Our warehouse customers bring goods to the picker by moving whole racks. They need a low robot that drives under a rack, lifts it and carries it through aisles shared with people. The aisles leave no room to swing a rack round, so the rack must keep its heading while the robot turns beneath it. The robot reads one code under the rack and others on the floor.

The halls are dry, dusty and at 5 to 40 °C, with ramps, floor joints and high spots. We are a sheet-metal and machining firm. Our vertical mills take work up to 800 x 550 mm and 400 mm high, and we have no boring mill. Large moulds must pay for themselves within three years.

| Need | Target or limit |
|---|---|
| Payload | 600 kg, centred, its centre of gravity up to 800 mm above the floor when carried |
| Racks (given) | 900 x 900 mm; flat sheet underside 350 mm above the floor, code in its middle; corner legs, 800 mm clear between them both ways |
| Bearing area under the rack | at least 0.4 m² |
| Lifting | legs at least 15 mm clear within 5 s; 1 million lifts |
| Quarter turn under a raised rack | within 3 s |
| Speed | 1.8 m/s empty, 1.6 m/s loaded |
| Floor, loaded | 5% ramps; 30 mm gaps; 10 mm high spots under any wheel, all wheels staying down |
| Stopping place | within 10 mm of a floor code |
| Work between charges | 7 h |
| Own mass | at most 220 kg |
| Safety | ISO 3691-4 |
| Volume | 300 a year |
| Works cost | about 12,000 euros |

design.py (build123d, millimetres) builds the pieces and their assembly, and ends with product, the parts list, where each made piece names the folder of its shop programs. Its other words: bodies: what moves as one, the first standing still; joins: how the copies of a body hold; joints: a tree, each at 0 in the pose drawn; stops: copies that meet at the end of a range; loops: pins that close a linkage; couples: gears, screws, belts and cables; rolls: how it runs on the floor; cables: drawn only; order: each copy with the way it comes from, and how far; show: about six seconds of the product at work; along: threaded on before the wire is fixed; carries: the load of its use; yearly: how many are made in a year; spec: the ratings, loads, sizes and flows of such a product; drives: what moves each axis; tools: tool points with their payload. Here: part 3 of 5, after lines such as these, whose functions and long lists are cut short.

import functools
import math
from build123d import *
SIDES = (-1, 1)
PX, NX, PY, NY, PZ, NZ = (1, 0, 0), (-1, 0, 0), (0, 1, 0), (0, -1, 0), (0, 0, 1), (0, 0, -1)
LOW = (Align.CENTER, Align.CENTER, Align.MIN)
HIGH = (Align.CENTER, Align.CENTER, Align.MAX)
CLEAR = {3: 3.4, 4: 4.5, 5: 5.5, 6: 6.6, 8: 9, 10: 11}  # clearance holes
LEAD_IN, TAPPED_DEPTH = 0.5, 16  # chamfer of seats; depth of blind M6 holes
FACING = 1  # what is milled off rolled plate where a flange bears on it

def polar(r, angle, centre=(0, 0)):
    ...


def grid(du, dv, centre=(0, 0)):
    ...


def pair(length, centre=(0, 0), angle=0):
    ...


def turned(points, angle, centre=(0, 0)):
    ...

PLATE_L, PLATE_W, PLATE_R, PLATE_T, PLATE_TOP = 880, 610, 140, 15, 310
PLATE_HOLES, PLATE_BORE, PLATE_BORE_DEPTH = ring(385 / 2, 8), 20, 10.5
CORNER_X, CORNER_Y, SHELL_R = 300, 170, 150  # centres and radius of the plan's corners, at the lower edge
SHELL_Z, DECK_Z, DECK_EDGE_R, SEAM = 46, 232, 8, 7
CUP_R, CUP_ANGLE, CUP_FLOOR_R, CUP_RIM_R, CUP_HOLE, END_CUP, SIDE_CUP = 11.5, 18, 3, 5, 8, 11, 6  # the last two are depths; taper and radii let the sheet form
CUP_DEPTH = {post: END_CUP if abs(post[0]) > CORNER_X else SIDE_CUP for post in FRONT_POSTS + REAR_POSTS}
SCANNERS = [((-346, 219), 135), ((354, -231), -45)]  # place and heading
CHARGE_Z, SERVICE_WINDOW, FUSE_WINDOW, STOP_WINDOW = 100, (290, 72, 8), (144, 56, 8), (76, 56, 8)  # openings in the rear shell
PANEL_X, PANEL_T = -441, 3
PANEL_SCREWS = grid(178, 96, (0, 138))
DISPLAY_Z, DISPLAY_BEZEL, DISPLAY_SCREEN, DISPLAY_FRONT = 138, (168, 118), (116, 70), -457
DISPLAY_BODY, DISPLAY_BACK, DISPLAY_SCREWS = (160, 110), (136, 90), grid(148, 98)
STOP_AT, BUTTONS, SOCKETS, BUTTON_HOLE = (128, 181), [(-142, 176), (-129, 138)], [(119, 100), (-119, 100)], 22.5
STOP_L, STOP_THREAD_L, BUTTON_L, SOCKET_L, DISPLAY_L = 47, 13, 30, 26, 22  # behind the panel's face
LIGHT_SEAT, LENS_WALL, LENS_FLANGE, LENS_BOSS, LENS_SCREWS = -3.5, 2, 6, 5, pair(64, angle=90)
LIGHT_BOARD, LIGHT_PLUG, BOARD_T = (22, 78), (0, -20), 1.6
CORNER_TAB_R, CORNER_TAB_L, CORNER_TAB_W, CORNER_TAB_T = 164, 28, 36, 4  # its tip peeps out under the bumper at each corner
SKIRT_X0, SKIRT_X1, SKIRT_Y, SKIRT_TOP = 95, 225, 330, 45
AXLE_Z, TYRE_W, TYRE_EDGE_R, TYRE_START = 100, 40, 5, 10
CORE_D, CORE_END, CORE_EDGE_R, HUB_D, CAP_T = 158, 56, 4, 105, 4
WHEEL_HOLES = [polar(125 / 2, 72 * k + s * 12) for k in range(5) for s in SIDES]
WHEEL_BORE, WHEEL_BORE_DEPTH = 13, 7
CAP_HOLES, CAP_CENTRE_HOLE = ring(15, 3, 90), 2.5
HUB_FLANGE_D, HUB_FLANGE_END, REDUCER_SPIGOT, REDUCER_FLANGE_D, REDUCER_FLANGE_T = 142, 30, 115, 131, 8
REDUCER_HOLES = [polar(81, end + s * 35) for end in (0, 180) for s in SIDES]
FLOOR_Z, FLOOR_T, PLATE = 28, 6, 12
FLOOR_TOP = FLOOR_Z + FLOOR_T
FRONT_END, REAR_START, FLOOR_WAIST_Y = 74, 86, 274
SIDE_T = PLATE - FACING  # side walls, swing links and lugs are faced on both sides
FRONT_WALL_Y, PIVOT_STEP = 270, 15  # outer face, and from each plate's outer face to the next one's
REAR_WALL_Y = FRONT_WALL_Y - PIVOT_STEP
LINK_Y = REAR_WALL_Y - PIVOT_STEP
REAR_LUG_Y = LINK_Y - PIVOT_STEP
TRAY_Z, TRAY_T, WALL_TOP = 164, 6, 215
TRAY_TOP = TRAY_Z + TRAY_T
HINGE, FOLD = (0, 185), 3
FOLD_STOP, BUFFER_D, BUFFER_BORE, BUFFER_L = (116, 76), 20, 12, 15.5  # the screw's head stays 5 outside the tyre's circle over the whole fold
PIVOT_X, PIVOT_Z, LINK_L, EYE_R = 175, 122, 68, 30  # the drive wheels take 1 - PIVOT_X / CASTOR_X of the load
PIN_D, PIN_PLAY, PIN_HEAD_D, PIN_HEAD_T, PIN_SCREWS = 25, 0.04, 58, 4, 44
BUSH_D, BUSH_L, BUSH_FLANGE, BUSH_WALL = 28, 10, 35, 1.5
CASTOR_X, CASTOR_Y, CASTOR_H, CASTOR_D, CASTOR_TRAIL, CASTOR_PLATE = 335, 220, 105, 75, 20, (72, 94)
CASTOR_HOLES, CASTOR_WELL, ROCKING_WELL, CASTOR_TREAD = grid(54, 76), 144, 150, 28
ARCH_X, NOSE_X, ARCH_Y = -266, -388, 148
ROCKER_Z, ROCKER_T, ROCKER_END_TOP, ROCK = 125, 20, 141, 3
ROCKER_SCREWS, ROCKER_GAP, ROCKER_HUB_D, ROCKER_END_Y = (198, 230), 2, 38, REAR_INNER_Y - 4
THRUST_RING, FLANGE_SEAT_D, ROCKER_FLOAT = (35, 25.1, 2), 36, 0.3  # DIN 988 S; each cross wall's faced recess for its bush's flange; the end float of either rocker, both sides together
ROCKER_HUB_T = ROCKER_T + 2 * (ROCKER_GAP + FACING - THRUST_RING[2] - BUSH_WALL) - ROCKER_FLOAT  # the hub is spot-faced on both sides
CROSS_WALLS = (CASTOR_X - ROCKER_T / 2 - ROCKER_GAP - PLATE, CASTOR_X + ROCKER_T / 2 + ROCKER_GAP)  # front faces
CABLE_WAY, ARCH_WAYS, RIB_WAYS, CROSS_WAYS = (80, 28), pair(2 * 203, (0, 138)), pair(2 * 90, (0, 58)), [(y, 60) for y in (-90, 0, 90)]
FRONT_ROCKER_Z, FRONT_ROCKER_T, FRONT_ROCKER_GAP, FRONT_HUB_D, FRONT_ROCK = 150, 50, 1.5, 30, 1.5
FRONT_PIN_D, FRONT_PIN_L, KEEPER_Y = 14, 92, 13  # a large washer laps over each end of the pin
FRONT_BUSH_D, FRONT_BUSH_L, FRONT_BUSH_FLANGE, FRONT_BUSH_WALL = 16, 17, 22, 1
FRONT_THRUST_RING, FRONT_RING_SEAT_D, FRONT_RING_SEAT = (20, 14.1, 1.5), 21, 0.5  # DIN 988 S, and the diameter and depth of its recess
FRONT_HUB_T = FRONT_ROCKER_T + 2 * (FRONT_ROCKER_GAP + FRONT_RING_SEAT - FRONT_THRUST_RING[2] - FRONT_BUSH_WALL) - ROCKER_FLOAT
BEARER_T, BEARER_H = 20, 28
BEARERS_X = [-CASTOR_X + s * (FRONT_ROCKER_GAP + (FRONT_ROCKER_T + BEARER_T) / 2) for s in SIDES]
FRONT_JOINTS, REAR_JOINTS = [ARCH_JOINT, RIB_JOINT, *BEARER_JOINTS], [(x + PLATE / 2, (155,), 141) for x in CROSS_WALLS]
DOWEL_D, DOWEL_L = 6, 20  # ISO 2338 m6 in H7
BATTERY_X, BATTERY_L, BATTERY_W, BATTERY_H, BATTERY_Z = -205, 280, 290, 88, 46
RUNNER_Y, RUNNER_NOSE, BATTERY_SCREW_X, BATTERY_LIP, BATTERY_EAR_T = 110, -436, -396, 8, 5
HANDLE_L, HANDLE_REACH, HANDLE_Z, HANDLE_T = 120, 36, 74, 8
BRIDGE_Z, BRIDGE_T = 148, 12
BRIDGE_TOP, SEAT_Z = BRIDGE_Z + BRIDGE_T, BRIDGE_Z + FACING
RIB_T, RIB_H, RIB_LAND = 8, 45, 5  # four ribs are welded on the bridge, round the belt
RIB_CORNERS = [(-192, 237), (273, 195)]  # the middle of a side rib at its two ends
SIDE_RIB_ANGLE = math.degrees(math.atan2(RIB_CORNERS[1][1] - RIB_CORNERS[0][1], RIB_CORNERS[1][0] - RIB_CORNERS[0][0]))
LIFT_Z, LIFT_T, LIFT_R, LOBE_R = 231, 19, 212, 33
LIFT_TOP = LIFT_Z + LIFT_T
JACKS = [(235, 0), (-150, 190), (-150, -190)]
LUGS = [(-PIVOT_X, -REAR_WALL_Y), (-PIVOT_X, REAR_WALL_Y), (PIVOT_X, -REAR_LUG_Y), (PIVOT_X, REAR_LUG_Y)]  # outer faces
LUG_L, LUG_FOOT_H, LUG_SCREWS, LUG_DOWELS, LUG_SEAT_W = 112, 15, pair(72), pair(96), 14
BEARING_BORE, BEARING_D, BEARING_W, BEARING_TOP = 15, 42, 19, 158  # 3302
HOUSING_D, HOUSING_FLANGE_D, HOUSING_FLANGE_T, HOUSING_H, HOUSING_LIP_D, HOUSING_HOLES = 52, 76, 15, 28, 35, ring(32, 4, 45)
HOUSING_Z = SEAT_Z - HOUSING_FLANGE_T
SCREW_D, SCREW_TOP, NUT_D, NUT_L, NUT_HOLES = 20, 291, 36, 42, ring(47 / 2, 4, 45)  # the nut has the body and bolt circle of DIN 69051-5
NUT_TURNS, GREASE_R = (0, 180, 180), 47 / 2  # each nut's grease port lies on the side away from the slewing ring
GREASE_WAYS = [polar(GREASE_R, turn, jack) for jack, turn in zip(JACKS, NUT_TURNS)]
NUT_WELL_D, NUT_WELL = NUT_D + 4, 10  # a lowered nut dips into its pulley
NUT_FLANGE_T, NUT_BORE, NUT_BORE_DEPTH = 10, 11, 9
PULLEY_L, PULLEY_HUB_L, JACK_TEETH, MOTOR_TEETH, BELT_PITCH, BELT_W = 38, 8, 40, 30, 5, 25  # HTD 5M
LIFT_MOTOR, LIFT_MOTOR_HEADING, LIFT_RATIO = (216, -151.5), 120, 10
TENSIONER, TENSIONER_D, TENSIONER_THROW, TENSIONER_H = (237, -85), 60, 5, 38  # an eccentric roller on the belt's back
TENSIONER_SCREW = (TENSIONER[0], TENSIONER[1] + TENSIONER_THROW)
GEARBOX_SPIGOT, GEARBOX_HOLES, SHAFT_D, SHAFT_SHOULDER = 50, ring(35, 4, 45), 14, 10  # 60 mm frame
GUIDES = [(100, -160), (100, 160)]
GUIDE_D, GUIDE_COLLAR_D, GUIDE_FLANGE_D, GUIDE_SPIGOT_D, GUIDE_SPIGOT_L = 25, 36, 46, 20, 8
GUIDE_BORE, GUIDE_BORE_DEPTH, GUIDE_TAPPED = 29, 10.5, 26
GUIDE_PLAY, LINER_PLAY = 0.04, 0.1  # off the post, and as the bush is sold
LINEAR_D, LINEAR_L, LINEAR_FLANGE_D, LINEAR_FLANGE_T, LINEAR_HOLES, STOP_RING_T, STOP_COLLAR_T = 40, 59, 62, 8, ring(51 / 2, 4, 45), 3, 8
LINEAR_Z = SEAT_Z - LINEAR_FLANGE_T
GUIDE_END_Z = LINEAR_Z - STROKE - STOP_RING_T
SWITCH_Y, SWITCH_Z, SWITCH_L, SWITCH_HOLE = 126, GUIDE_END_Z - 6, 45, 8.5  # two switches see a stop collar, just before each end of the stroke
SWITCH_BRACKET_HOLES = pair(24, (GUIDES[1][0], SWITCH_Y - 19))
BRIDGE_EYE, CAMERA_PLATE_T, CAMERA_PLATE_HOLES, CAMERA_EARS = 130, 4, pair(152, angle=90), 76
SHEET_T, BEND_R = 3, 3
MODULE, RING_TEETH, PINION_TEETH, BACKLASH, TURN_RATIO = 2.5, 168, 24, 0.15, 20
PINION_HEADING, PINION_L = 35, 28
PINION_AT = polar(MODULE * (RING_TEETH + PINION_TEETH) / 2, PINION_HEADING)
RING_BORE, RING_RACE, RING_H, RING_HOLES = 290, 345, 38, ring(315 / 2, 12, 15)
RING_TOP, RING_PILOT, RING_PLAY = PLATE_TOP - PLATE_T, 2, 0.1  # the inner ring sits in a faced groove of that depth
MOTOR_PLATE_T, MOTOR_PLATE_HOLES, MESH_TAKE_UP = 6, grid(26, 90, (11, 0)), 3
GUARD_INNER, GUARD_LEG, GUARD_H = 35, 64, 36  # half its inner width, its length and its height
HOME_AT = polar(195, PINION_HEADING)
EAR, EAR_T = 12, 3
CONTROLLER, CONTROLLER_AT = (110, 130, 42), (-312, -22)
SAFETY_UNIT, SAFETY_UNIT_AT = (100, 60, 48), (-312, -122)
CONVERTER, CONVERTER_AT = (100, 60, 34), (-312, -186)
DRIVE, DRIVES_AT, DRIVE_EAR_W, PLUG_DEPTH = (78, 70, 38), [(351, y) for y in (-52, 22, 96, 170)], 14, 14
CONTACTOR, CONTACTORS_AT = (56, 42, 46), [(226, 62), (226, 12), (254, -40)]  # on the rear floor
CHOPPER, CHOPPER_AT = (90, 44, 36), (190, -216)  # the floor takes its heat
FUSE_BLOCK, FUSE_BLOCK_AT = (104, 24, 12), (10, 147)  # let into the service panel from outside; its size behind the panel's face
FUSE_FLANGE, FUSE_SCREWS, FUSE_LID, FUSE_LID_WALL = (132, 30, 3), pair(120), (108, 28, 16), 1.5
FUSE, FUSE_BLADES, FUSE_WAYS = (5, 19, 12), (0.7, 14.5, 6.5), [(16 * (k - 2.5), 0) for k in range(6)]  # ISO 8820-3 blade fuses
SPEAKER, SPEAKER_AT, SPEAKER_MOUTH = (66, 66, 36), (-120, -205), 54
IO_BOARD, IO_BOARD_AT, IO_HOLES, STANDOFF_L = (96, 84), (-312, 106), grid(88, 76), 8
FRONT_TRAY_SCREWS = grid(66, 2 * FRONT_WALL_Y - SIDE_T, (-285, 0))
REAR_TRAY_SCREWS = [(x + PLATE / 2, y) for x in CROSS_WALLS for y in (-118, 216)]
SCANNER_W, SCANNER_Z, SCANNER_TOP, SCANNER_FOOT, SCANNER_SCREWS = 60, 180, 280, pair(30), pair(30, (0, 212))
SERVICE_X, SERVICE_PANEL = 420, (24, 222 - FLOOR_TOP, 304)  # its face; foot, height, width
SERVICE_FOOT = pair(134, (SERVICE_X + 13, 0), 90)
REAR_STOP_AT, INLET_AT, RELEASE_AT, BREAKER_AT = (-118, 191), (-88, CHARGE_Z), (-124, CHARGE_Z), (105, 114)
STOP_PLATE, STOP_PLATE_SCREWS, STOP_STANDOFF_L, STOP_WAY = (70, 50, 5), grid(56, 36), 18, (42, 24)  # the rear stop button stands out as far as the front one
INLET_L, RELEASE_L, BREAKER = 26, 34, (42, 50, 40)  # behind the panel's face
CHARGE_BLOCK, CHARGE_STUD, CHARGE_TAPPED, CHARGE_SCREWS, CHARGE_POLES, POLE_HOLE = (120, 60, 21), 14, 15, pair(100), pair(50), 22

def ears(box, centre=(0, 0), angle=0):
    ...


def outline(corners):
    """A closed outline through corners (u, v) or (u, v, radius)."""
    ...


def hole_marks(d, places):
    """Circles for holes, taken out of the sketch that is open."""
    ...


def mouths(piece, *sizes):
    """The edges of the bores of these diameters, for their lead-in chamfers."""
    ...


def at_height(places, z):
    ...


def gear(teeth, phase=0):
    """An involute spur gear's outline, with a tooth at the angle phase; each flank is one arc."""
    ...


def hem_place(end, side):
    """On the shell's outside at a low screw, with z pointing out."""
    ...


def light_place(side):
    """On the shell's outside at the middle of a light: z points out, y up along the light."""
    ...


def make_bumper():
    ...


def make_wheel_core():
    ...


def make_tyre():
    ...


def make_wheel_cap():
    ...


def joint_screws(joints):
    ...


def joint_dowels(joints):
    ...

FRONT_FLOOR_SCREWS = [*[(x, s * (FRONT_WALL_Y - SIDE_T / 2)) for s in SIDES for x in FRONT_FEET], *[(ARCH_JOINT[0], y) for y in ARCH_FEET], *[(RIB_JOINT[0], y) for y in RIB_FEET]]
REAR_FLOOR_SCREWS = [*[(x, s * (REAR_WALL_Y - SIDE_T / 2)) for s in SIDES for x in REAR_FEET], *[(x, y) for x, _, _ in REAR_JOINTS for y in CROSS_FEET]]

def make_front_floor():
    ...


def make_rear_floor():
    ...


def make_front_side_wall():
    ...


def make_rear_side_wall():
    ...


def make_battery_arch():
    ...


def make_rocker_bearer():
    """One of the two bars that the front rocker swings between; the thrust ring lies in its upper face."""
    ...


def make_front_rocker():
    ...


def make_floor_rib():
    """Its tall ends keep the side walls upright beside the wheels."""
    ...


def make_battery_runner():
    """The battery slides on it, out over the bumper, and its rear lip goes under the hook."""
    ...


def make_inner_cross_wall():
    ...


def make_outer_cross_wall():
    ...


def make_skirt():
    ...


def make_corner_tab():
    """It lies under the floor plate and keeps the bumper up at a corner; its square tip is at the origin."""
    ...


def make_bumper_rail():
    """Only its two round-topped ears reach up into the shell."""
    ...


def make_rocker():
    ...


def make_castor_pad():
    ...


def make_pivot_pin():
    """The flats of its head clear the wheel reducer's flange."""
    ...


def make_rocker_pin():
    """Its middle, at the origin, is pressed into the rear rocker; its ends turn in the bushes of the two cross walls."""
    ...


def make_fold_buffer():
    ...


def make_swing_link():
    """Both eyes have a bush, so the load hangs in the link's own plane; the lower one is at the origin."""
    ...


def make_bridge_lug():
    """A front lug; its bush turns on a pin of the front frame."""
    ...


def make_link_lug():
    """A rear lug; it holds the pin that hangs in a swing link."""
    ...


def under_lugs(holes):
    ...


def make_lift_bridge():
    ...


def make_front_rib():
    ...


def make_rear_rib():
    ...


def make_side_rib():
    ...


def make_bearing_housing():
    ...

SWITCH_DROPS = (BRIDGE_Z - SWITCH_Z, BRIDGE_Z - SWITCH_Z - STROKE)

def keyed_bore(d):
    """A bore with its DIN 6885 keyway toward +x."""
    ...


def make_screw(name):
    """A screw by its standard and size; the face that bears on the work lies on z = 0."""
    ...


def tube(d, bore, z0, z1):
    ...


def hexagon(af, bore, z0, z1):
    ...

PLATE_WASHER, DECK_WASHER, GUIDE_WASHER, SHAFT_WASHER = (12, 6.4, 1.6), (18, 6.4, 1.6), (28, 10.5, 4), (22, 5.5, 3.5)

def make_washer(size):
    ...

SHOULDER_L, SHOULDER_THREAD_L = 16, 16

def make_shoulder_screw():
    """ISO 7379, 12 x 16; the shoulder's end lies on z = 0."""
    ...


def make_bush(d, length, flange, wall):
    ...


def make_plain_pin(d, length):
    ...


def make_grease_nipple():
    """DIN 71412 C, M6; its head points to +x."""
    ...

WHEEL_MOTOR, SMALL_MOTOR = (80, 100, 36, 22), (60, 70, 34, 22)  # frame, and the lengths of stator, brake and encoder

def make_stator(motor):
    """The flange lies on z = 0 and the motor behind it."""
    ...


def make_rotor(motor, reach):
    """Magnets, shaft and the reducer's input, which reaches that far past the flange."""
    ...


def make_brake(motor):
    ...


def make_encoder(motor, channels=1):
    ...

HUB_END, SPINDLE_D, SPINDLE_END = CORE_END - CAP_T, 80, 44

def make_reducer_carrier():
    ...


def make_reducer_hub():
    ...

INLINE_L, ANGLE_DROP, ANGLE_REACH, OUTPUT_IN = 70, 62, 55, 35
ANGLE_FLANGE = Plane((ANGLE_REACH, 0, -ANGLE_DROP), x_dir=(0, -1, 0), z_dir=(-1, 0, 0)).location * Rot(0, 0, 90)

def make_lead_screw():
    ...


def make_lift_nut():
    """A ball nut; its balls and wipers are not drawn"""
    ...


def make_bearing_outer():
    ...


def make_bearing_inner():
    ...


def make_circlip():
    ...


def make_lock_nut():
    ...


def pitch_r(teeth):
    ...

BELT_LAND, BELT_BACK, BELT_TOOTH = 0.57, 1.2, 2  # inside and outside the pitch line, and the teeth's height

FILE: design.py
def make_pulley(teeth, bore, flange, hub, well=0):
    outside = pitch_r(teeth) - BELT_LAND
    with BuildPart() as pulley:
        with BuildSketch(Plane.XY.offset(PULLEY_HUB_L)):
            Circle(outside)
            with PolarLocations(outside, teeth):
                SlotOverall(2 * BELT_TOOTH + 0.4, 3.2, mode=Mode.SUBTRACT)
        extrude(amount=PULLEY_L - PULLEY_HUB_L)
        add([tube(flange, 0, z, z + 1.5) for z in (PULLEY_HUB_L, PULLEY_L - 1.5)])
        add(tube(hub, 0, 0, PULLEY_HUB_L))
        with BuildSketch():
            add(keyed_bore(bore))
        extrude(amount=PULLEY_L, mode=Mode.SUBTRACT)
        if well:
            add(tube(NUT_WELL_D, 0, PULLEY_L - well, PULLEY_L), mode=Mode.SUBTRACT)
    return pulley.part


JACK_PULLEY, MOTOR_PULLEY = (JACK_TEETH, BEARING_BORE, 70, 25, NUT_WELL), (MOTOR_TEETH, SHAFT_D, 51, 33)
# Anticlockwise: centre and radius at the pitch line, which is negative for the roller on the belt's back
BELT_WHEELS = [*[(jack, pitch_r(JACK_TEETH)) for jack in JACKS], (LIFT_MOTOR, pitch_r(MOTOR_TEETH)), (TENSIONER, -TENSIONER_D / 2 - BELT_BACK)]


def belt_runs():
    """For each run of the belt, from one pulley to the next: the direction that its back faces."""
    steps = zip(BELT_WHEELS, BELT_WHEELS[1:] + BELT_WHEELS[:1])
    return [math.degrees(math.atan2(b[1] - a[1], b[0] - a[0]) - math.acos((m - n) / math.dist(a, b))) for (a, m), (b, n) in steps]


def belt_loop(out):
    runs, edges = belt_runs(), []
    for k, (centre, r) in enumerate(BELT_WHEELS):
        after, next_r = BELT_WHEELS[(k + 1) % len(runs)]
        wrap = (runs[k] - runs[k - 1]) % math.copysign(360, r)
        edges.append(Edge.make_three_point_arc(*[polar(r + out, runs[k - 1] + t * wrap, centre) for t in (0, 0.5, 1)]))
        edges.append(Edge.make_line(polar(r + out, runs[k], centre), polar(next_r + out, runs[k], after)))
    return Wire(edges)


def make_belt():
    """Its teeth are drawn on the free runs only"""
    teeth = []
    for run in belt_loop(-BELT_LAND).edges().filter_by(GeomType.LINE):
        way = run.tangent_at(0)
        teeth += [Pos(run.position_at(0) + way * s) * Rot(0, 0, math.degrees(math.atan2(way.Y, way.X))) for s in range(15, int(run.length) - 14, BELT_PITCH)]
    with BuildPart() as belt:
        with BuildSketch():
            add(Face(belt_loop(-BELT_LAND)))
            with Locations(*teeth):
                SlotOverall(2 * BELT_TOOTH, 3, rotation=90, mode=Mode.SUBTRACT)
        inside = belt.pending_faces.pop()
        extrude(Face(belt_loop(BELT_BACK), [inside.outer_wire()]), amount=BELT_W, dir=(0, 0, 1))
    return belt.part


def make_tensioner_hub():
    """Turned by its hexagon and clamped by its screw, it moves the roller into the belt."""
    with BuildPart() as hub:
        add([tube(36, 0, 0, 6), tube(30, 0, 0, TENSIONER_H - 5), tube(44, 0, 14, 28)])
        with BuildSketch(Plane.XY.offset(TENSIONER_H - 5)):
            RegularPolygon(27 / 2, 6, major_radius=False, rotation=30)
        extrude(amount=5)
        with Locations((0, TENSIONER_THROW)):
            Hole(10.5 / 2)
    return hub.part


def make_tensioner_roller():
    with BuildPart() as roller:
        add(tube(TENSIONER_D, 37, 7, TENSIONER_H - 3))
        add(tube(44.1, 0, 13.9, 28.1), mode=Mode.SUBTRACT)
    return roller.part


def make_linear_bush():
    with BuildPart() as bush:
        add(tube(LINEAR_D, GUIDE_D + LINER_PLAY, 0, LINEAR_L))
        add(tube(LINEAR_FLANGE_D, GUIDE_D + LINER_PLAY, 0, LINEAR_FLANGE_T))
        with Locations(*[Plane((u, v, 0), z_dir=(0, 0, -1)) for u, v in LINEAR_HOLES]):
            CounterBoreHole(CLEAR[5] / 2, 4.5, 5)
    return bush.part


RING_GEAR_Z = LIFT_TOP + SHAFT_SHOULDER + 1


def make_slewing_inner():
    with BuildPart() as race:
        add(tube(RING_RACE - 1, RING_BORE, -RING_PILOT, RING_H))
        chamfer(mouths(race, RING_BORE), LEAD_IN)
        with Locations((0, 0, (RING_TOP - LIFT_TOP) / 2)):
            Torus(RING_RACE / 2, 6)  # the row of balls
        with Locations(*at_height(RING_HOLES, RING_H)):
            CounterBoreHole(CLEAR[8] / 2, 7, 9)
    return race.part


def make_slewing_outer():
    top = RING_TOP - LIFT_TOP
    with BuildPart() as race:
        with BuildSketch(Plane.XY.offset(RING_GEAR_Z - LIFT_TOP)):
            add(gear(RING_TEETH, PINION_HEADING + 180 / RING_TEETH))
        extrude(amount=PINION_L - 2)
        add(tube(MODULE * (RING_TEETH - 4), 0, top - RING_H, top))
        Hole(RING_RACE / 2 + 0.5)
        with Locations((0, 0, top / 2)):
            Torus(RING_RACE / 2, 6.05, mode=Mode.SUBTRACT)
        with Locations(*at_height(PLATE_HOLES, top)):
            Hole(5, 25)
        with Locations((*HOME_AT, top - RING_H)):
            Cylinder(6, 6, align=LOW, mode=Mode.SUBTRACT)  # home mark
    return race.part


# ---------------------------------------------------------------- castors

CASTOR_TOP_T, CASTOR_RACE = 8, 88


def make_castor_plate():
    with BuildPart() as plate:
        with BuildSketch(Plane.XY.offset(CASTOR_H)):
            RectangleRounded(*CASTOR_PLATE, 6)
            add(hole_marks(CLEAR[6], CASTOR_HOLES), mode=Mode.SUBTRACT)
        extrude(amount=-CASTOR_TOP_T)
        add(tube(64, 0, CASTOR_RACE, CASTOR_H))
        add([tube(20.1, 0, CASTOR_RACE, 100), tube(40.2, 0, 93.9, 100.1)], mode=Mode.SUBTRACT)
    return plate.part


CASTOR_AXLE = Plane.XZ * Pos(CASTOR_TRAIL, CASTOR_D / 2)


def make_castor_fork():
    with BuildPart() as fork:
        add([tube(64, 0, 79, CASTOR_RACE - 0.1), tube(20, 0, 79, 100), tube(40, 0, 94, 100)])
        with BuildSketch(Plane.XZ):
            add(outline([(-26, 80), (CASTOR_TRAIL - 10, 18, 14), (CASTOR_TRAIL + 22, 22, 14), (30, 80)]))
        extrude(amount=4, both=True)
        add(CASTOR_AXLE * tube(15.1, 0, -5, 5), mode=Mode.SUBTRACT)
    return fork.part


def make_castor_wheels():
    inner, outer = 4.2, 4.2 + CASTOR_TREAD
    with BuildPart() as wheels:
        add([tube(CASTOR_D, 0, -outer, -inner), tube(CASTOR_D, 0, inner, outer)])
        fillet(wheels.edges().filter_by(GeomType.CIRCLE), 3)
        add([tube(54, 24, -outer, 4 - outer), tube(54, 24, outer - 4, outer)], mode=Mode.SUBTRACT)
        add(tube(15, 0, -5, 5))
    return wheels.part




def plug_bodies(plugs):
    """Plugs and covered cable lugs as fitted, each given by the mouth that its cable leaves, the way it leaves, and its size in x, y, z."""
    return [Pos(Vector(mouth) - Vector(*[h * s / 2 for h, s in zip(heading, size)])) * Solid.make_box(*size, Plane(-Vector(size) / 2)) for mouth, heading, size in plugs]


def make_battery():
    front = -BATTERY_L / 2
    with BuildPart() as battery:
        Box(BATTERY_L, BATTERY_W, BATTERY_H, align=LOW)
        fillet(battery.edges().filter_by(Axis.Z), 5)
        with BuildSketch():
            with Locations(*grid(BATTERY_L, 2 * RUNNER_Y)):
                RectangleRounded(2 * BATTERY_LIP, 36, 2)
            with Locations(*pair(2 * RUNNER_Y, (front, 0), 90)):  # two ears reach out from under the rocker
                SlotCenterToCenter(2 * (BATTERY_X + front - BATTERY_SCREW_X), 18)
            add(hole_marks(CLEAR[6], pair(2 * RUNNER_Y, (BATTERY_SCREW_X - BATTERY_X, 0), 90)), mode=Mode.SUBTRACT)
        extrude(amount=BATTERY_EAR_T)
        add(plug_bodies(BATTERY_PLUGS))
        with BuildSketch(Plane.XY.offset(HANDLE_Z)):
            with Locations((front, 0)):
                RectangleRounded(2 * HANDLE_REACH, HANDLE_L, 14)
                RectangleRounded(2 * (HANDLE_REACH - HANDLE_T), HANDLE_L - 2 * HANDLE_T, 6, mode=Mode.SUBTRACT)
        extrude(amount=HANDLE_T)
    return battery.part


def make_unit(box, sockets=(), fins=0, plugs=(), ear=26):
    """A cased unit with two ears. sockets: places (end, across, height) of small leads on its two ends."""
    length, width, height = box
    with BuildPart() as unit:
        Box(length, width, height, align=LOW)
        fillet(unit.edges().filter_by(Axis.Z), 3)
        with BuildSketch():
            RectangleRounded(length + 2 * EAR, min(width - 8, ear), 3)
            add(hole_marks(CLEAR[4], ears(box)), mode=Mode.SUBTRACT)
        extrude(amount=EAR_T)
        for end, across, up in sockets:
            with Locations((end * length / 2, across, up)):
                Box(8, 11, 10)
        if fins:
            with Locations((0, 0, height)), GridLocations(1, (width - 8) / fins, 1, fins):
                Box(length - 12, 3, 8, mode=Mode.SUBTRACT)
        if plugs:
            add(plug_bodies(plugs))
    return unit.part


CONTROLLER_SOCKETS = [(end, across, 26) for end in SIDES for across in (-56, -42, -28, -14, 14, 28, 42, 56)]
SAFETY_SOCKETS = [(end, across, up) for end in SIDES for across in (-22, -10, 10, 22) for up in (14, 26, 38)]
CONVERTER_SOCKETS = [(end, across, 20) for end in SIDES for across in (-18, 18)]
# Angled plugs lead down past the tray: phases, brake, encoder and home switch in front, supply and brake release behind; the link runs along the top.
DRIVE_PLUGS = [
    *[((end * (DRIVE[0] + PLUG_DEPTH) / 2, across, 4), NZ, (PLUG_DEPTH, width, 30)) for end, across, width in ((-1, -27, 14), (-1, -13.5, 11), (-1, 13.5, 11), (-1, 27, 11), (1, -26, 16), (1, 20, 11))],
    *[((24, s * 24, DRIVE[2] + 6), (0, s, 0), (16, 22, 16)) for s in SIDES],
]
CONTACTOR_SOCKETS = [(-1, 13, 14)]  # coil and mirror contact
CONTACTOR_LUGS = [((end * CONTACTOR[0] / 2, across, CONTACTOR[2] + 6), (end, 0, 0), (26, 17, 12)) for end in SIDES for across in (-12.5, 12.5)]
# The drives' feed, their four branches, and the feed of the second bar with its charge and logic branches
FUSE_LUGS = [
    ((-8, -12, -FUSE_BLOCK[2] - 6), NY, (16, 12, 12)), *[((along, 6.5, -FUSE_BLOCK[2] - 6), NZ, (14, 10, 6)) for along in (-40, 8, 24, 40)],
    *[((along, -12, -FUSE_BLOCK[2] - 6), NY, (width, 12, 12)) for along, width in ((38, 16), (-24, 12), (-44, 12))],
]
CHOPPER_PLUGS = [((-CHOPPER[0] / 2 - 18, 14, 24), NX, (18, 14, 12))]
BREAKER_LUGS = [((s * 11, -BREAKER[1] / 2 - 12, -23), NY, (18, 26, 14)) for s in SIDES] + [((-BREAKER[0] / 2 - 10, -6, -18), NX, (10, 18, 14))]  # line, load, and a second pair of lugs on the load studs
SPEAKER_SOCKETS = [(-1, -20, 24)]
CAMERA_SOCKET, SCANNER_SOCKETS = (0, 33, 24), [(-SCANNER_W / 2 - 14, v, 26) for v in (-6, 6)]
# Angled plugs: power, data, on/off
BATTERY_PLUGS = [((-(BATTERY_L + depth) / 2, v, 30), NZ, (depth, width, 36)) for v, depth, width in ((82, 32, 26), (-36, 20, 14), (-76, 20, 14))]

def make_fuse_block():
    """Its flange bears on the panel's face at z = 0; the cables are behind, and the fuses plug in from the front."""
    with BuildPart() as block:
        with BuildSketch():
            RectangleRounded(*FUSE_FLANGE[:2], 3)
            add(hole_marks(CLEAR[4], FUSE_SCREWS), mode=Mode.SUBTRACT)
        extrude(amount=FUSE_FLANGE[2])
        Box(*FUSE_BLOCK, align=HIGH)
        with BuildSketch(Plane.XY.offset(FUSE_FLANGE[2])):  # the rim that the lid grips
            Rectangle(*[size - 2 * FUSE_LID_WALL for size in FUSE_LID[:2]])
            Rectangle(*[size - 4 * FUSE_LID_WALL for size in FUSE_LID[:2]], mode=Mode.SUBTRACT)
        extrude(amount=5)
        with Locations(*at_height(FUSE_WAYS, FUSE_FLANGE[2])):
            Box(*FUSE_BLADES, align=HIGH, mode=Mode.SUBTRACT)
        add(plug_bodies(FUSE_LUGS))
    return block.part


def make_fuse():
    with BuildPart() as fuse:
        Box(*FUSE_BLADES, align=HIGH)
        Box(FUSE[0], 4, FUSE_BLADES[2], align=HIGH, mode=Mode.SUBTRACT)
        Box(*FUSE, align=LOW)
    return fuse.part


def make_fuse_lid():
    length, width, height = FUSE_LID
    with BuildPart() as lid:
        Box(length, width, height, align=LOW)
        fillet(lid.edges().filter_by(Axis.Z) + lid.edges().group_by(Axis.Z)[-1], FUSE_LID_WALL)
        Box(length - 2 * FUSE_LID_WALL, width - 2 * FUSE_LID_WALL, height - FUSE_LID_WALL, align=LOW, mode=Mode.SUBTRACT)
    return lid.part


def make_antenna():
    with BuildPart() as antenna:
        Cylinder(17, 22, align=LOW)
        fillet(antenna.edges().group_by(Axis.Z)[-1], 7)
        Cylinder(3, TRAY_T, align=HIGH)
    return antenna.part


def make_camera():
    with BuildPart() as camera:
        with BuildSketch():
            RectangleRounded(58, 58, 6)
        extrude(amount=32)
        with BuildSketch():
            SlotOverall(CAMERA_EARS + 12, 14)
            add(hole_marks(CLEAR[4], pair(CAMERA_EARS)), mode=Mode.SUBTRACT)
        extrude(amount=EAR_T)
        add([tube(54, 38, 32, 36), tube(22, 0, 32, 42)])  # ring light and lens
        with Locations(CAMERA_SOCKET):
            Box(12, 6, 11, align=(Align.CENTER, Align.MAX, Align.CENTER))
    return camera.part


def make_scanner():
    neck = DECK_Z - 4 - SCANNER_Z
    with BuildPart() as scanner:
        with BuildSketch():
            RectangleRounded(SCANNER_W, SCANNER_W, 5)
        extrude(amount=neck)
        with Locations((0, 0, neck)):
            Cone(27, 21, SCANNER_TOP - SCANNER_Z - neck, align=LOW)
        fillet(scanner.edges().group_by(Axis.Z)[-1], 3)
        with Locations((-SCANNER_W / 2 - 7, 0, 14)):
            Box(14, 24, neck - 14, align=LOW)  # plug unit
            Cylinder(4, neck + 14, align=LOW)  # and its pointer post
        with Locations(*[Plane((u, s * SCANNER_W / 2, z - SCANNER_Z), z_dir=(0, s, 0)) for u, z in SCANNER_SCREWS for s in SIDES]):
            Hole(2, 9)
    return scanner.part


def make_position_switch():
    """Its sensing face lies on z = 0."""
    with BuildPart() as switch:
        Cylinder(4, SWITCH_L, align=HIGH)
    return switch.part


def make_charge_block():
    width, height, depth = CHARGE_BLOCK
    with BuildPart() as block:
        with BuildSketch():
            RectangleRounded(width, height, 5)
        extrude(amount=depth)
        with Locations(*at_height(CHARGE_POLES, depth)):
            Box(40, 44, 6, mode=Mode.SUBTRACT)
        with Locations(*CHARGE_POLES):
            Hole(4)
        with Locations(*CHARGE_SCREWS):
            Hole(3, CHARGE_TAPPED)
    return block.part


def make_charge_contact():
    depth = CHARGE_BLOCK[2]
    with BuildPart() as contact:
        with Locations((0, 0, depth - 3)):
            Box(40, 44, 4, align=LOW)
        add(tube(8, 0, -CHARGE_STUD, depth - 3))
        add(hexagon(13, 6, -4, 0))  # terminal stud and its nut
    return contact.part


def make_display():
    """Like all controls, it bears on the panel's front at z = 0."""
    front = PANEL_X - DISPLAY_FRONT
    with BuildPart() as display:
        with BuildSketch(Plane.XY.offset(front)):
            RectangleRounded(*DISPLAY_BEZEL, 4)
        extrude(amount=-5)
        fillet(display.edges().group_by(Axis.Z)[-1], 1)
        with BuildSketch():
            RectangleRounded(*DISPLAY_BODY, 3)
        extrude(amount=front - 5)
        Box(*DISPLAY_BACK, DISPLAY_L, align=HIGH)
        with Locations((0, 0, front)):
            Box(*DISPLAY_SCREEN, 3, mode=Mode.SUBTRACT)
        with Locations(*DISPLAY_SCREWS):
            Cylinder(1.5, 8, align=LOW, mode=Mode.SUBTRACT)
    return display.part


def make_stop_body():
    with BuildPart() as body:
        add([tube(29.5, 0, 0, 9), tube(22, 0, -STOP_THREAD_L, 0)])
    return body.part


def make_stop_nut():
    with BuildPart() as nut:
        add(tube(29, 22, -6, 0))
        with PolarLocations(29 / 2, 12):
            Cylinder(1.5, 6, align=HIGH, mode=Mode.SUBTRACT)
    return nut.part


def make_stop_contacts():
    """Two contact blocks on a coupling, which latches onto the body's end."""
    with BuildPart() as contacts:
        with BuildSketch(Plane.XY.offset(-STOP_THREAD_L)):
            RectangleRounded(29.5, 29.5, 2)
        extrude(amount=-6)
        with Locations((0, 0, -STOP_L)), GridLocations(1, 10, 1, 2):
            Box(38, 9.7, STOP_L - STOP_THREAD_L - 6, align=LOW)
    return contacts.part


def make_stop_head():
    with BuildPart() as head:
        add(tube(35, 0, 19, 32))
        fillet(head.edges().group_by(Axis.Z)[-1], 5)
        add(tube(30, 0, 9, 19))
        add(tube(31, 27, 15, 19), mode=Mode.SUBTRACT)  # the waist under the mushroom
    return head.part


def make_socket():
    with BuildPart() as socket:
        add([tube(30, 0, 0, 3), tube(26, 0, 3, 7), tube(22, 0, -SOCKET_L, 0)])
        with Locations((0, 0, 7)):
            Box(13, 12, 24, mode=Mode.SUBTRACT)
    return socket.part


def make_charge_inlet():
    with BuildPart() as inlet:
        add([tube(30, 0, 0, 3), tube(26, 0, 3, 14), tube(22, 0, -INLET_L, 0)])
        fillet(inlet.edges().group_by(Axis.Z)[-1], 2)  # its dust cap is on
    return inlet.part


def make_release_switch():
    with BuildPart() as switch:
        add([tube(30, 0, 0, 3), tube(22, 0, -RELEASE_L, 0)])
        Box(7, 24, 16, align=LOW)
    return switch.part


def make_main_switch():
    """Its threaded neck passes the panel from behind, and a nut holds it; the toggle stands out of the neck."""
    with BuildPart() as switch:
        with Locations((0, 0, -SHEET_T)):
            Box(*BREAKER, align=HIGH)
        add([tube(22, 0, -SHEET_T, 7), tube(9, 0, 7, 22)])
        add(plug_bodies(BREAKER_LUGS))
    return switch.part


def make_button():
    with BuildPart() as button:
        add(tube(30, 0, 0, 4))
        chamfer(button.edges().group_by(Axis.Z)[-1], 1.2)
        add([tube(22, 0, -BUTTON_L, 0), tube(21, 0, 4, 5)])
    return button.part


def make_panel_nut():
    return hexagon(26, 22, -3, 0)


def make_switch_nut():
    return hexagon(13, 8, 0, 4)


# ---------------------------------------------------------------- where the copies stand


def facing(origin, z_dir, x_dir):
    return Plane(origin, x_dir=x_dir, z_dir=z_dir).location


def up(places, z):
    return [Pos(u, v, z) for u, v in places]


def down(places, z):
    return [Pos(u, v, z) * Rot(180, 0, 0) for u, v in places]


def on(places, inner):
    return [a * b for a in places for b in inner]


def lengthwise(side, outer, thickness=PLATE):
    """For a plate drawn in x and z, with its outer face at side * outer."""
    return Plane.XZ.offset(-outer if side > 0 else outer - thickness).location


def crosswise(x):
    return Plane.YZ.offset(x).location


def outward(side, x, y, z):
    return facing((x, side * y, z), (0, side, 0), (-side, 0, 0))


def on_panel(places, depth=0):
    return [facing((PANEL_X + depth, y, z), (-1, 0, 0), (0, -1, 0)) for y, z in places]


def on_service_panel(places, depth=0):
    return [facing((SERVICE_X - depth, y, z), PX, PY) for y, z in places]


def behind_panel(places):
    return [facing((PANEL_X + PANEL_T, y, z), (1, 0, 0), (0, 1, 0)) for y, z in places]


HERE, HALF_TURN = Pos(0, 0, 0), Rot(0, 0, 180)
AXLES = [outward(s, 0, FRONT_WALL_Y, AXLE_Z) for s in SIDES]
WHEEL_MOTORS = on(AXLES, [Pos(0, 0, -PLATE)])
CASTORS = [(e * CASTOR_X, s * CASTOR_Y) for e in SIDES for s in SIDES]
HINGE_PINS = [outward(s, HINGE[0], FRONT_WALL_Y, HINGE[1]) for s in SIDES]
BRIDGE_PINS = [outward(s, -PIVOT_X, FRONT_WALL_Y, PIVOT_Z) * Rot(0, 0, 90) for s in SIDES]  # heads upright, clear of the shell's posts
UPPER_PINS = [outward(s, PIVOT_X, REAR_WALL_Y, PIVOT_Z + LINK_L) for s in SIDES]
LOWER_PINS = [outward(s, PIVOT_X, REAR_LUG_Y - SIDE_T, PIVOT_Z) * Rot(0, 180, 0) for s in SIDES]  # heads on the lugs' inner faces
PINS = HINGE_PINS + BRIDGE_PINS + UPPER_PINS + LOWER_PINS
LUG_PLACES = [Pos(x, 0, PIVOT_Z) * lengthwise(y, abs(y), SIDE_T) for x, y in LUGS]
ROCKER_PIN = facing((CASTOR_X, 0, ROCKER_Z), (-1, 0, 0), (0, 1, 0))
BUSHES = on(PINS, [Pos(0, 0, -PIVOT_STEP)]) + [facing((CASTOR_X + e * (ROCKER_T / 2 + ROCKER_GAP + FACING), 0, ROCKER_Z), (-e, 0, 0), PY) for e in SIDES]
THRUST_RINGS = [facing((CASTOR_X + e * ROCKER_HUB_T / 2, 0, ROCKER_Z), (e, 0, 0), PY) for e in SIDES]
BEARERS = [facing((x + e * BEARER_T / 2, 0, 0), (-e, 0, 0), (0, -e, 0)) for e, x in zip(SIDES, BEARERS_X)]
KEEPERS = on(BEARERS, down([(KEEPER_Y, FRONT_ROCKER_Z)], 0))
FRONT_BUSHES = [facing((e * FRONT_HUB_T / 2 - CASTOR_X, 0, FRONT_ROCKER_Z), (e, 0, 0), PY) for e in SIDES]
LADDERS = [(FRONT_WALL_Y, FRONT_JOINTS), (REAR_WALL_Y, REAR_JOINTS)]
FRAME_DOWELS = [outward(s, x, y - SIDE_T - DOWEL_L / 2, z) for y, joints in LADDERS for x, z in joint_dowels(joints) for s in SIDES]
FRONT_WALL_SCREWS, REAR_WALL_SCREWS = ([outward(s, x, y, z) for s in SIDES for x, z in joint_screws(joints)] for y, joints in LADDERS)
NIPPLES = [Pos(*place, LIFT_TOP) * Rot(0, 0, heading) for place, heading in zip(GREASE_WAYS, (0, 90, -90))]  # with the lift up they look out between shell and load plate
FOLD_STOPS = [outward(s, FOLD_STOP[0], REAR_WALL_Y, FOLD_STOP[1]) for s in SIDES]
LIFT_DRIVE = Pos(*LIFT_MOTOR, BRIDGE_Z) * Rot(0, 0, LIFT_MOTOR_HEADING)
TURN_DRIVE = Pos(*PINION_AT, LIFT_TOP) * Rot(0, 0, PINION_HEADING)
LIFT_SERVO, TURN_SERVO = LIFT_DRIVE * ANGLE_FLANGE, TURN_DRIVE * Pos(0, 0, -INLINE_L) * Rot(0, 0, 90)
SHAFT_ENDS = [LIFT_DRIVE * Pos(0, 0, SHAFT_SHOULDER + PULLEY_L), TURN_DRIVE * Pos(0, 0, SHAFT_SHOULDER + PINION_L)]
RIB_MIDDLE = [(a + b) / 2 for a, b in zip(*RIB_CORNERS)]
SIDE_RIBS = [Pos(RIB_MIDDLE[0], s * RIB_MIDDLE[1], BRIDGE_TOP) * Rot(0, 0, s * SIDE_RIB_ANGLE) * Plane.XZ.offset(-RIB_T / 2).location for s in SIDES]
CORNER_TABS = [Pos(*polar(CORNER_TAB_R, angle, (e * CORNER_X, s * CORNER_Y)), FLOOR_Z - CORNER_TAB_T) * Rot(0, 0, angle) for e in SIDES for s in SIDES for angle in [s * (90 - 45 * e)]]
CAMERAS = [Pos(0, 0, BRIDGE_TOP + CAMERA_PLATE_T), Pos(0, 0, BRIDGE_TOP) * Rot(0, 0, 90) * Rot(180, 0, 0)]
SWITCH_BRACKET_PLACE = facing((GUIDES[1][0], SWITCH_Y, BRIDGE_Z), (0, 0, -1), (0, 1, 0))
SWITCH_FACE_Y = GUIDES[1][1] - GUIDE_COLLAR_D / 2 - 1.5
SWITCHES = [facing((GUIDES[1][0], SWITCH_FACE_Y, BRIDGE_Z - drop), (0, 1, 0), (1, 0, 0)) for drop in SWITCH_DROPS] + [Pos(*HOME_AT, RING_TOP - RING_H - 1.5)]
SWITCH_NUTS = [
    *on(SWITCHES[:2], down([(0, 0)], SWITCH_Y - SHEET_T - SWITCH_FACE_Y)), *down([HOME_AT], LIFT_Z),
    *on(SWITCHES[:2], up([(0, 0)], SWITCH_Y - SWITCH_FACE_Y)), *up([HOME_AT], LIFT_TOP),
]
SCANNER_SEATS = [Pos(*place, TRAY_TOP) * Rot(0, 0, heading) for place, heading in SCANNERS]
FUSE_PLACE, STOP_SEAT = on_service_panel([FUSE_BLOCK_AT, REAR_STOP_AT])
STOP_PLATE_PLACE = STOP_SEAT * Pos(0, 0, STOP_STANDOFF_L)
CHARGE_PLACE, INLET, RELEASE, MAIN_SWITCH = on_service_panel([(0, CHARGE_Z), INLET_AT, RELEASE_AT, BREAKER_AT])
LIGHTS = [light_place(s) * Pos(0, 0, LIGHT_SEAT) for s in SIDES]
STOPS = on_panel([STOP_AT]) + [STOP_PLATE_PLACE * Pos(0, 0, SHEET_T)]
STOP_NUTS = on_panel([STOP_AT], PANEL_T) + [STOP_PLATE_PLACE]
PANEL_NUTS = on(on_panel(BUTTONS + SOCKETS, PANEL_T) + on_service_panel([INLET_AT, RELEASE_AT], SHEET_T) + on_service_panel([BREAKER_AT], -3), [Rot(0, 0, 30)])
END_POSTS, SIDE_POSTS = ([post for post, depth in CUP_DEPTH.items() if depth == cup] for cup in (END_CUP, SIDE_CUP))
CUPS = [Pos(*post, DECK_Z - depth) for post, depth in CUP_DEPTH.items()]
GUARD_PLACE = TURN_DRIVE * facing((GUARD_INNER + SHEET_T, 0, MOTOR_PLATE_T + GUARD_H / 2), (-1, 0, 0), (0, 0, 1))
GROMMETS = [crosswise(x) * Pos(*at) for x, ways in ((ARCH_X, ARCH_WAYS), (FRONT_END - PLATE, RIB_WAYS), *[(wall, CROSS_WAYS) for wall in CROSS_WALLS]) for at in ways]
POWER_CLIPS, SUPPLY_CLIPS = (up([(x, y) for x in (-320, -210, -90)], FLOOR_TOP) for y in (82, -56))
LEAD_CLIPS = [*on(up([(-264, 200), (-372, 110)], TRAY_TOP), [Rot(0, 0, 90)]), Pos(-316, 152, TRAY_TOP), *up([(-90, -154), (-30, -154), (130, -170), (200, -170)], FLOOR_TOP)]
PLATE_WASHERS = on([TURN_DRIVE], up(MOTOR_PLATE_HOLES, MOTOR_PLATE_T))
IO_POSTS = turned(IO_HOLES, 0, IO_BOARD_AT)


def ear_screws(box, places):
    return on(places, up(ears(box), EAR_T))


# Each kind of screw: its size and its places.
SCREWS = {
    "Plate screw": ("ISO4762 M10x25", up(PLATE_HOLES, PLATE_TOP - PLATE_BORE_DEPTH)),
    "Ring screw": ("ISO4762 M8x45", up(RING_HOLES, LIFT_TOP + RING_H - 9)),
    "Wheel screw": ("ISO4762 M6x30", on(AXLES, up(WHEEL_HOLES, CORE_END - WHEEL_BORE_DEPTH))),
    "Cap screw": ("ISO10642 M4x10", on(AXLES, up(CAP_HOLES, CORE_END))),
    "Reducer screw": ("ISO10642 M8x16", on(AXLES, up(REDUCER_HOLES, REDUCER_FLANGE_T))),
    "Pin screw": ("ISO7380 M6x12", on(PINS, up(pair(PIN_SCREWS), PIN_HEAD_T))),
    "Castor screw": ("ISO4762 M6x16", on(up(CASTORS, 0), down(CASTOR_HOLES, CASTOR_H - CASTOR_TOP_T))),
    "Pad screw": ("ISO4762 M8x35", up([(e * CASTOR_X, s * y) for e in SIDES for s in SIDES for y in ROCKER_SCREWS], ROCKER_END_TOP)),
    "Keeper screw": ("ISO7380 M6x12", on(KEEPERS, [Pos(0, 0, DECK_WASHER[2])])),
    "Front wall screw": ("ISO4762 M6x20", FRONT_WALL_SCREWS),
    "Rear wall screw": ("ISO4762 M6x20", REAR_WALL_SCREWS),
    "Front floor screw": ("ISO7380 M6x16", down(FRONT_FLOOR_SCREWS, FLOOR_Z)),
    "Rear floor screw": ("ISO7380 M6x16", down(REAR_FLOOR_SCREWS, FLOOR_Z)),
    "Lug screw": ("ISO4762 M6x25", down(under_lugs(LUG_SCREWS), SEAT_Z - LUG_FOOT_H)),
    "Battery screw": ("ISO4762 M6x16", up(pair(2 * RUNNER_Y, (BATTERY_SCREW_X, 0), 90), BATTERY_Z + BATTERY_EAR_T)),
    "Housing screw": ("ISO4762 M6x25", on(up(JACKS, 0), down(HOUSING_HOLES, HOUSING_Z))),
    "Nut screw": ("ISO4762 M6x20", on(up(JACKS, 0), up(NUT_HOLES, LIFT_TOP - NUT_BORE_DEPTH))),
    "Linear bush screw": ("ISO4762 M5x12", on(up(GUIDES, 0), down(LINEAR_HOLES, LINEAR_Z + 5))),
    "Guide screw": ("ISO4762 M10x25", up(GUIDES, LIFT_TOP - GUIDE_BORE_DEPTH + GUIDE_WASHER[2])),
    "Collar screw": ("ISO4762 M8x20", down(GUIDES, GUIDE_END_Z - STOP_COLLAR_T)),
    "Lift motor screw": ("ISO4762 M5x20", on([LIFT_DRIVE], up(GEARBOX_HOLES, BRIDGE_T))),
    "Tensioner screw": ("ISO4762 M10x50", up([TENSIONER_SCREW], BRIDGE_TOP + TENSIONER_H)),
    "Turn motor screw": ("ISO10642 M5x16", on([TURN_DRIVE], up(GEARBOX_HOLES, MOTOR_PLATE_T))),
    "Motor plate screw": ("ISO4762 M6x25", on(PLATE_WASHERS, [Pos(0, 0, PLATE_WASHER[2])])),
    "Shaft screw": ("ISO10642 M5x16", on(SHAFT_ENDS, [Pos(0, 0, SHAFT_WASHER[2])])),
    "Camera plate screw": ("ISO4762 M5x12", up(CAMERA_PLATE_HOLES, BRIDGE_TOP + CAMERA_PLATE_T)),
    "Camera screw": ("ISO4762 M4x8", on(CAMERAS, up(pair(CAMERA_EARS), EAR_T))),
    "Switch bracket screw": ("ISO4762 M5x12", down(SWITCH_BRACKET_HOLES, BRIDGE_Z - SHEET_T)),
    "Tray screw": ("ISO4762 M6x16", up(FRONT_TRAY_SCREWS + REAR_TRAY_SCREWS, TRAY_TOP)),
    "Front unit screw": ("ISO4762 M4x8", [p for box, place, z in ((CONTROLLER, CONTROLLER_AT, TRAY_TOP), (SAFETY_UNIT, SAFETY_UNIT_AT, TRAY_TOP), (CONVERTER, CONVERTER_AT, TRAY_TOP), (SPEAKER, SPEAKER_AT, FLOOR_TOP)) for p in ear_screws(box, up([place], z))]),
    "Drive screw": ("ISO4762 M4x8", ear_screws(DRIVE, up(DRIVES_AT, TRAY_TOP))),
    "Contactor screw": ("ISO4762 M4x8", ear_screws(CONTACTOR, up(CONTACTORS_AT, FLOOR_TOP)) + ear_screws(CHOPPER, up([CHOPPER_AT], FLOOR_TOP))),
    "Fuse block screw": ("ISO4762 M4x8", on([FUSE_PLACE], up(FUSE_SCREWS, FUSE_FLANGE[2]))),
    "Stop plate screw": ("ISO4762 M4x8", on([STOP_PLATE_PLACE], up(STOP_PLATE_SCREWS, SHEET_T))),
    "Bracket screw": ("ISO4762 M4x8", on(SCANNER_SEATS, up(SCANNER_FOOT, SHEET_T))),
    "Scanner screw": ("ISO7380 M4x10", on(SCANNER_SEATS, [outward(s, u, SCANNER_W / 2 + SHEET_T, z - TRAY_TOP) for s in SIDES for u, z in SCANNER_SCREWS])),
    "Charge block screw": ("ISO4762 M6x16", on([CHARGE_PLACE], down(CHARGE_SCREWS, -SHEET_T))),
    "Service panel screw": ("ISO4762 M6x10", up(SERVICE_FOOT, FLOOR_TOP + SHEET_T)),
    "Board screw": ("ISO4762 M3x6", up(IO_POSTS, TRAY_TOP + STANDOFF_L + BOARD_T)),
    "Display screw": ("ISO4762 M3x10", behind_panel(turned(DISPLAY_SCREWS, 0, (0, DISPLAY_Z)))),
    "Panel screw": ("TAPPING 2.9x9.5", behind_panel(PANEL_SCREWS)),
    "Light screw": ("TAPPING 2.2x6.5", on(LIGHTS, down(LENS_SCREWS, -LENS_BOSS - BOARD_T))),
    "Post screw": ("ISO7380 M6x16", down(CUP_DEPTH, FLOOR_Z)),
    "Deck screw": ("ISO7380 M6x16", on(CUPS, [Pos(0, 0, DECK_WASHER[2])])),
    "Hem screw": ("ISO7380 M4x8", [hem_place(e, s).location for e in SIDES for s in SIDES]),
}


def placed(places, piece):
    return [place * piece for place in places]


def screws(name):
    size, places = SCREWS[name]
    return placed(places, make_screw(size))


if __name__ == "__main__":
    assembly = Compound(children=[
        Pos(0, 0, FLOOR_Z) * make_front_floor(),  # Front floor-1
        *placed([lengthwise(s, FRONT_WALL_Y, SIDE_T) for s in SIDES], make_front_side_wall()),  # Front side wall
        crosswise(ARCH_X) * make_battery_arch(),  # Battery arch-1
        *placed(BEARERS, make_rocker_bearer()),  # Rocker bearer
        crosswise(FRONT_END - PLATE) * make_floor_rib(),  # Floor rib-1
        *placed([lengthwise(s, RUNNER_Y + PLATE / 2) for s in SIDES], make_battery_runner()),  # Battery runner
        Pos(0, 0, FLOOR_Z) * make_rear_floor(),  # Rear floor-1
        *placed([lengthwise(s, REAR_WALL_Y, SIDE_T) for s in SIDES], make_rear_side_wall()),  # Rear side wall
        crosswise(CROSS_WALLS[0]) * make_inner_cross_wall(),  # Inner cross wall-1
        crosswise(CROSS_WALLS[1]) * make_outer_cross_wall(),  # Outer cross wall-1
        *placed(FRAME_DOWELS, make_plain_pin(DOWEL_D, DOWEL_L)),  # Frame dowel
        *placed([Pos(e * (SKIRT_X0 + SKIRT_X1) / 2, 0, FLOOR_Z) * lengthwise(s, SKIRT_Y, FLOOR_T) for e in SIDES for s in SIDES], make_skirt()),  # Skirt
        *placed([HALF_TURN, HERE], make_bumper_rail()),  # Bumper rail
        *placed(CORNER_TABS, make_corner_tab()),  # Corner tab
        *placed([HALF_TURN, HERE], make_bumper()),  # Bumper
        *placed(PINS, make_pivot_pin()),  # Pivot pin
        ROCKER_PIN * make_rocker_pin(),  # Rocker pin-1
        *placed(BUSHES, make_bush(BUSH_D, BUSH_L, BUSH_FLANGE, BUSH_WALL)),  # Bush
        *placed(FOLD_STOPS, make_shoulder_screw()),  # Fold stop screw
        *placed(on(FOLD_STOPS, [Pos(0, 0, (SHOULDER_L - BUFFER_L) / 2)]), make_fold_buffer()),  # Fold buffer
        crosswise(CASTOR_X - ROCKER_T / 2) * make_rocker(),  # Rocker-1
        *placed(THRUST_RINGS, make_washer(THRUST_RING)),  # Thrust ring
        crosswise(-CASTOR_X - FRONT_ROCKER_T / 2) * make_front_rocker(),  # Front rocker-1
        *placed(FRONT_BUSHES, make_bush(FRONT_BUSH_D, FRONT_BUSH_L, FRONT_BUSH_FLANGE, FRONT_BUSH_WALL)),  # Front rocker bush
        *placed(on(BEARERS, [Pos(0, FRONT_ROCKER_Z, BEARER_T - FRONT_RING_SEAT)]), make_washer(FRONT_THRUST_RING)),  # Front thrust ring
        crosswise(-CASTOR_X - FRONT_PIN_L / 2) * Pos(0, FRONT_ROCKER_Z) * make_plain_pin(FRONT_PIN_D - PIN_PLAY, FRONT_PIN_L),  # Front rocker pin-1
        *placed(KEEPERS, make_washer(DECK_WASHER)),  # Keeper washer

        *placed([Pos(x, y, CASTOR_H) * (HALF_TURN if y < 0 else HERE) for x, y in CASTORS], make_castor_pad()),  # Castor pad
        *placed(up(CASTORS, 0), make_castor_plate()),  # Castor plate
        *placed(up(CASTORS, 0), make_castor_fork()),  # Castor fork
        *placed(on(up(CASTORS, 0), [CASTOR_AXLE]), make_castor_wheels()),  # Castor wheel
        *placed(AXLES, make_reducer_carrier()),  # Wheel reducer carrier
        *placed(AXLES, make_reducer_hub()),  # Wheel reducer hub
        *placed(WHEEL_MOTORS, make_stator(WHEEL_MOTOR)),  # Wheel motor stator
        *placed(WHEEL_MOTORS, make_rotor(WHEEL_MOTOR, PLATE + SPINDLE_END - 0.5)),  # Wheel motor rotor
        *placed(WHEEL_MOTORS, make_brake(WHEEL_MOTOR)),  # Wheel brake
        *placed(WHEEL_MOTORS, make_encoder(WHEEL_MOTOR, channels=2)),  # Wheel encoder
        *placed(AXLES, make_wheel_core()),  # Wheel core
        *placed(AXLES, make_tyre()),  # Tyre
        *placed(on(AXLES, [Pos(0, 0, HUB_END)]), make_wheel_cap()),  # Wheel cap
        Pos(BATTERY_X, 0, BATTERY_Z) * make_battery(),  # Battery-1
        Pos(0, 0, BRIDGE_Z) * make_lift_bridge(),  # Lift bridge-1
        Pos(0, 0, BRIDGE_TOP) * crosswise(RIB_CORNERS[0][0] - RIB_T) * make_front_rib(),  # Front rib-1
        Pos(0, 0, BRIDGE_TOP) * crosswise(RIB_CORNERS[1][0]) * make_rear_rib(),  # Rear rib-1
        *placed(SIDE_RIBS, make_side_rib()),  # Side rib
        *placed(LUG_PLACES[:2], make_bridge_lug()),  # Bridge lug
        *placed(LUG_PLACES[2:], make_link_lug()),  # Link lug
        *placed(up(under_lugs(LUG_DOWELS), SEAT_Z - DOWEL_L / 2), make_plain_pin(DOWEL_D, DOWEL_L)),  # Lug dowel
        *placed([Pos(PIVOT_X, 0, PIVOT_Z) * lengthwise(s, LINK_Y, SIDE_T) for s in SIDES], make_swing_link()),  # Swing link
        *placed(up(JACKS, HOUSING_Z), make_bearing_housing()),  # Bearing housing
        *placed(up(JACKS, BEARING_TOP), make_bearing_outer()),  # Screw bearing outer ring
        *placed(up(JACKS, BEARING_TOP), make_bearing_inner()),  # Screw bearing inner ring
        *placed(up(JACKS, BEARING_TOP), make_circlip()),  # Circlip
        *placed(up(JACKS, BEARING_TOP - BEARING_W), make_lock_nut()),  # Lock nut
        *placed(up(JACKS, 0), make_lead_screw()),  # Lead screw
        *placed([Pos(*jack, LIFT_Z) * Rot(0, 0, turn) for jack, turn in zip(JACKS, NUT_TURNS)], make_lift_nut()),  # Lift nut
        *placed(NIPPLES, make_grease_nipple()),  # Grease nipple
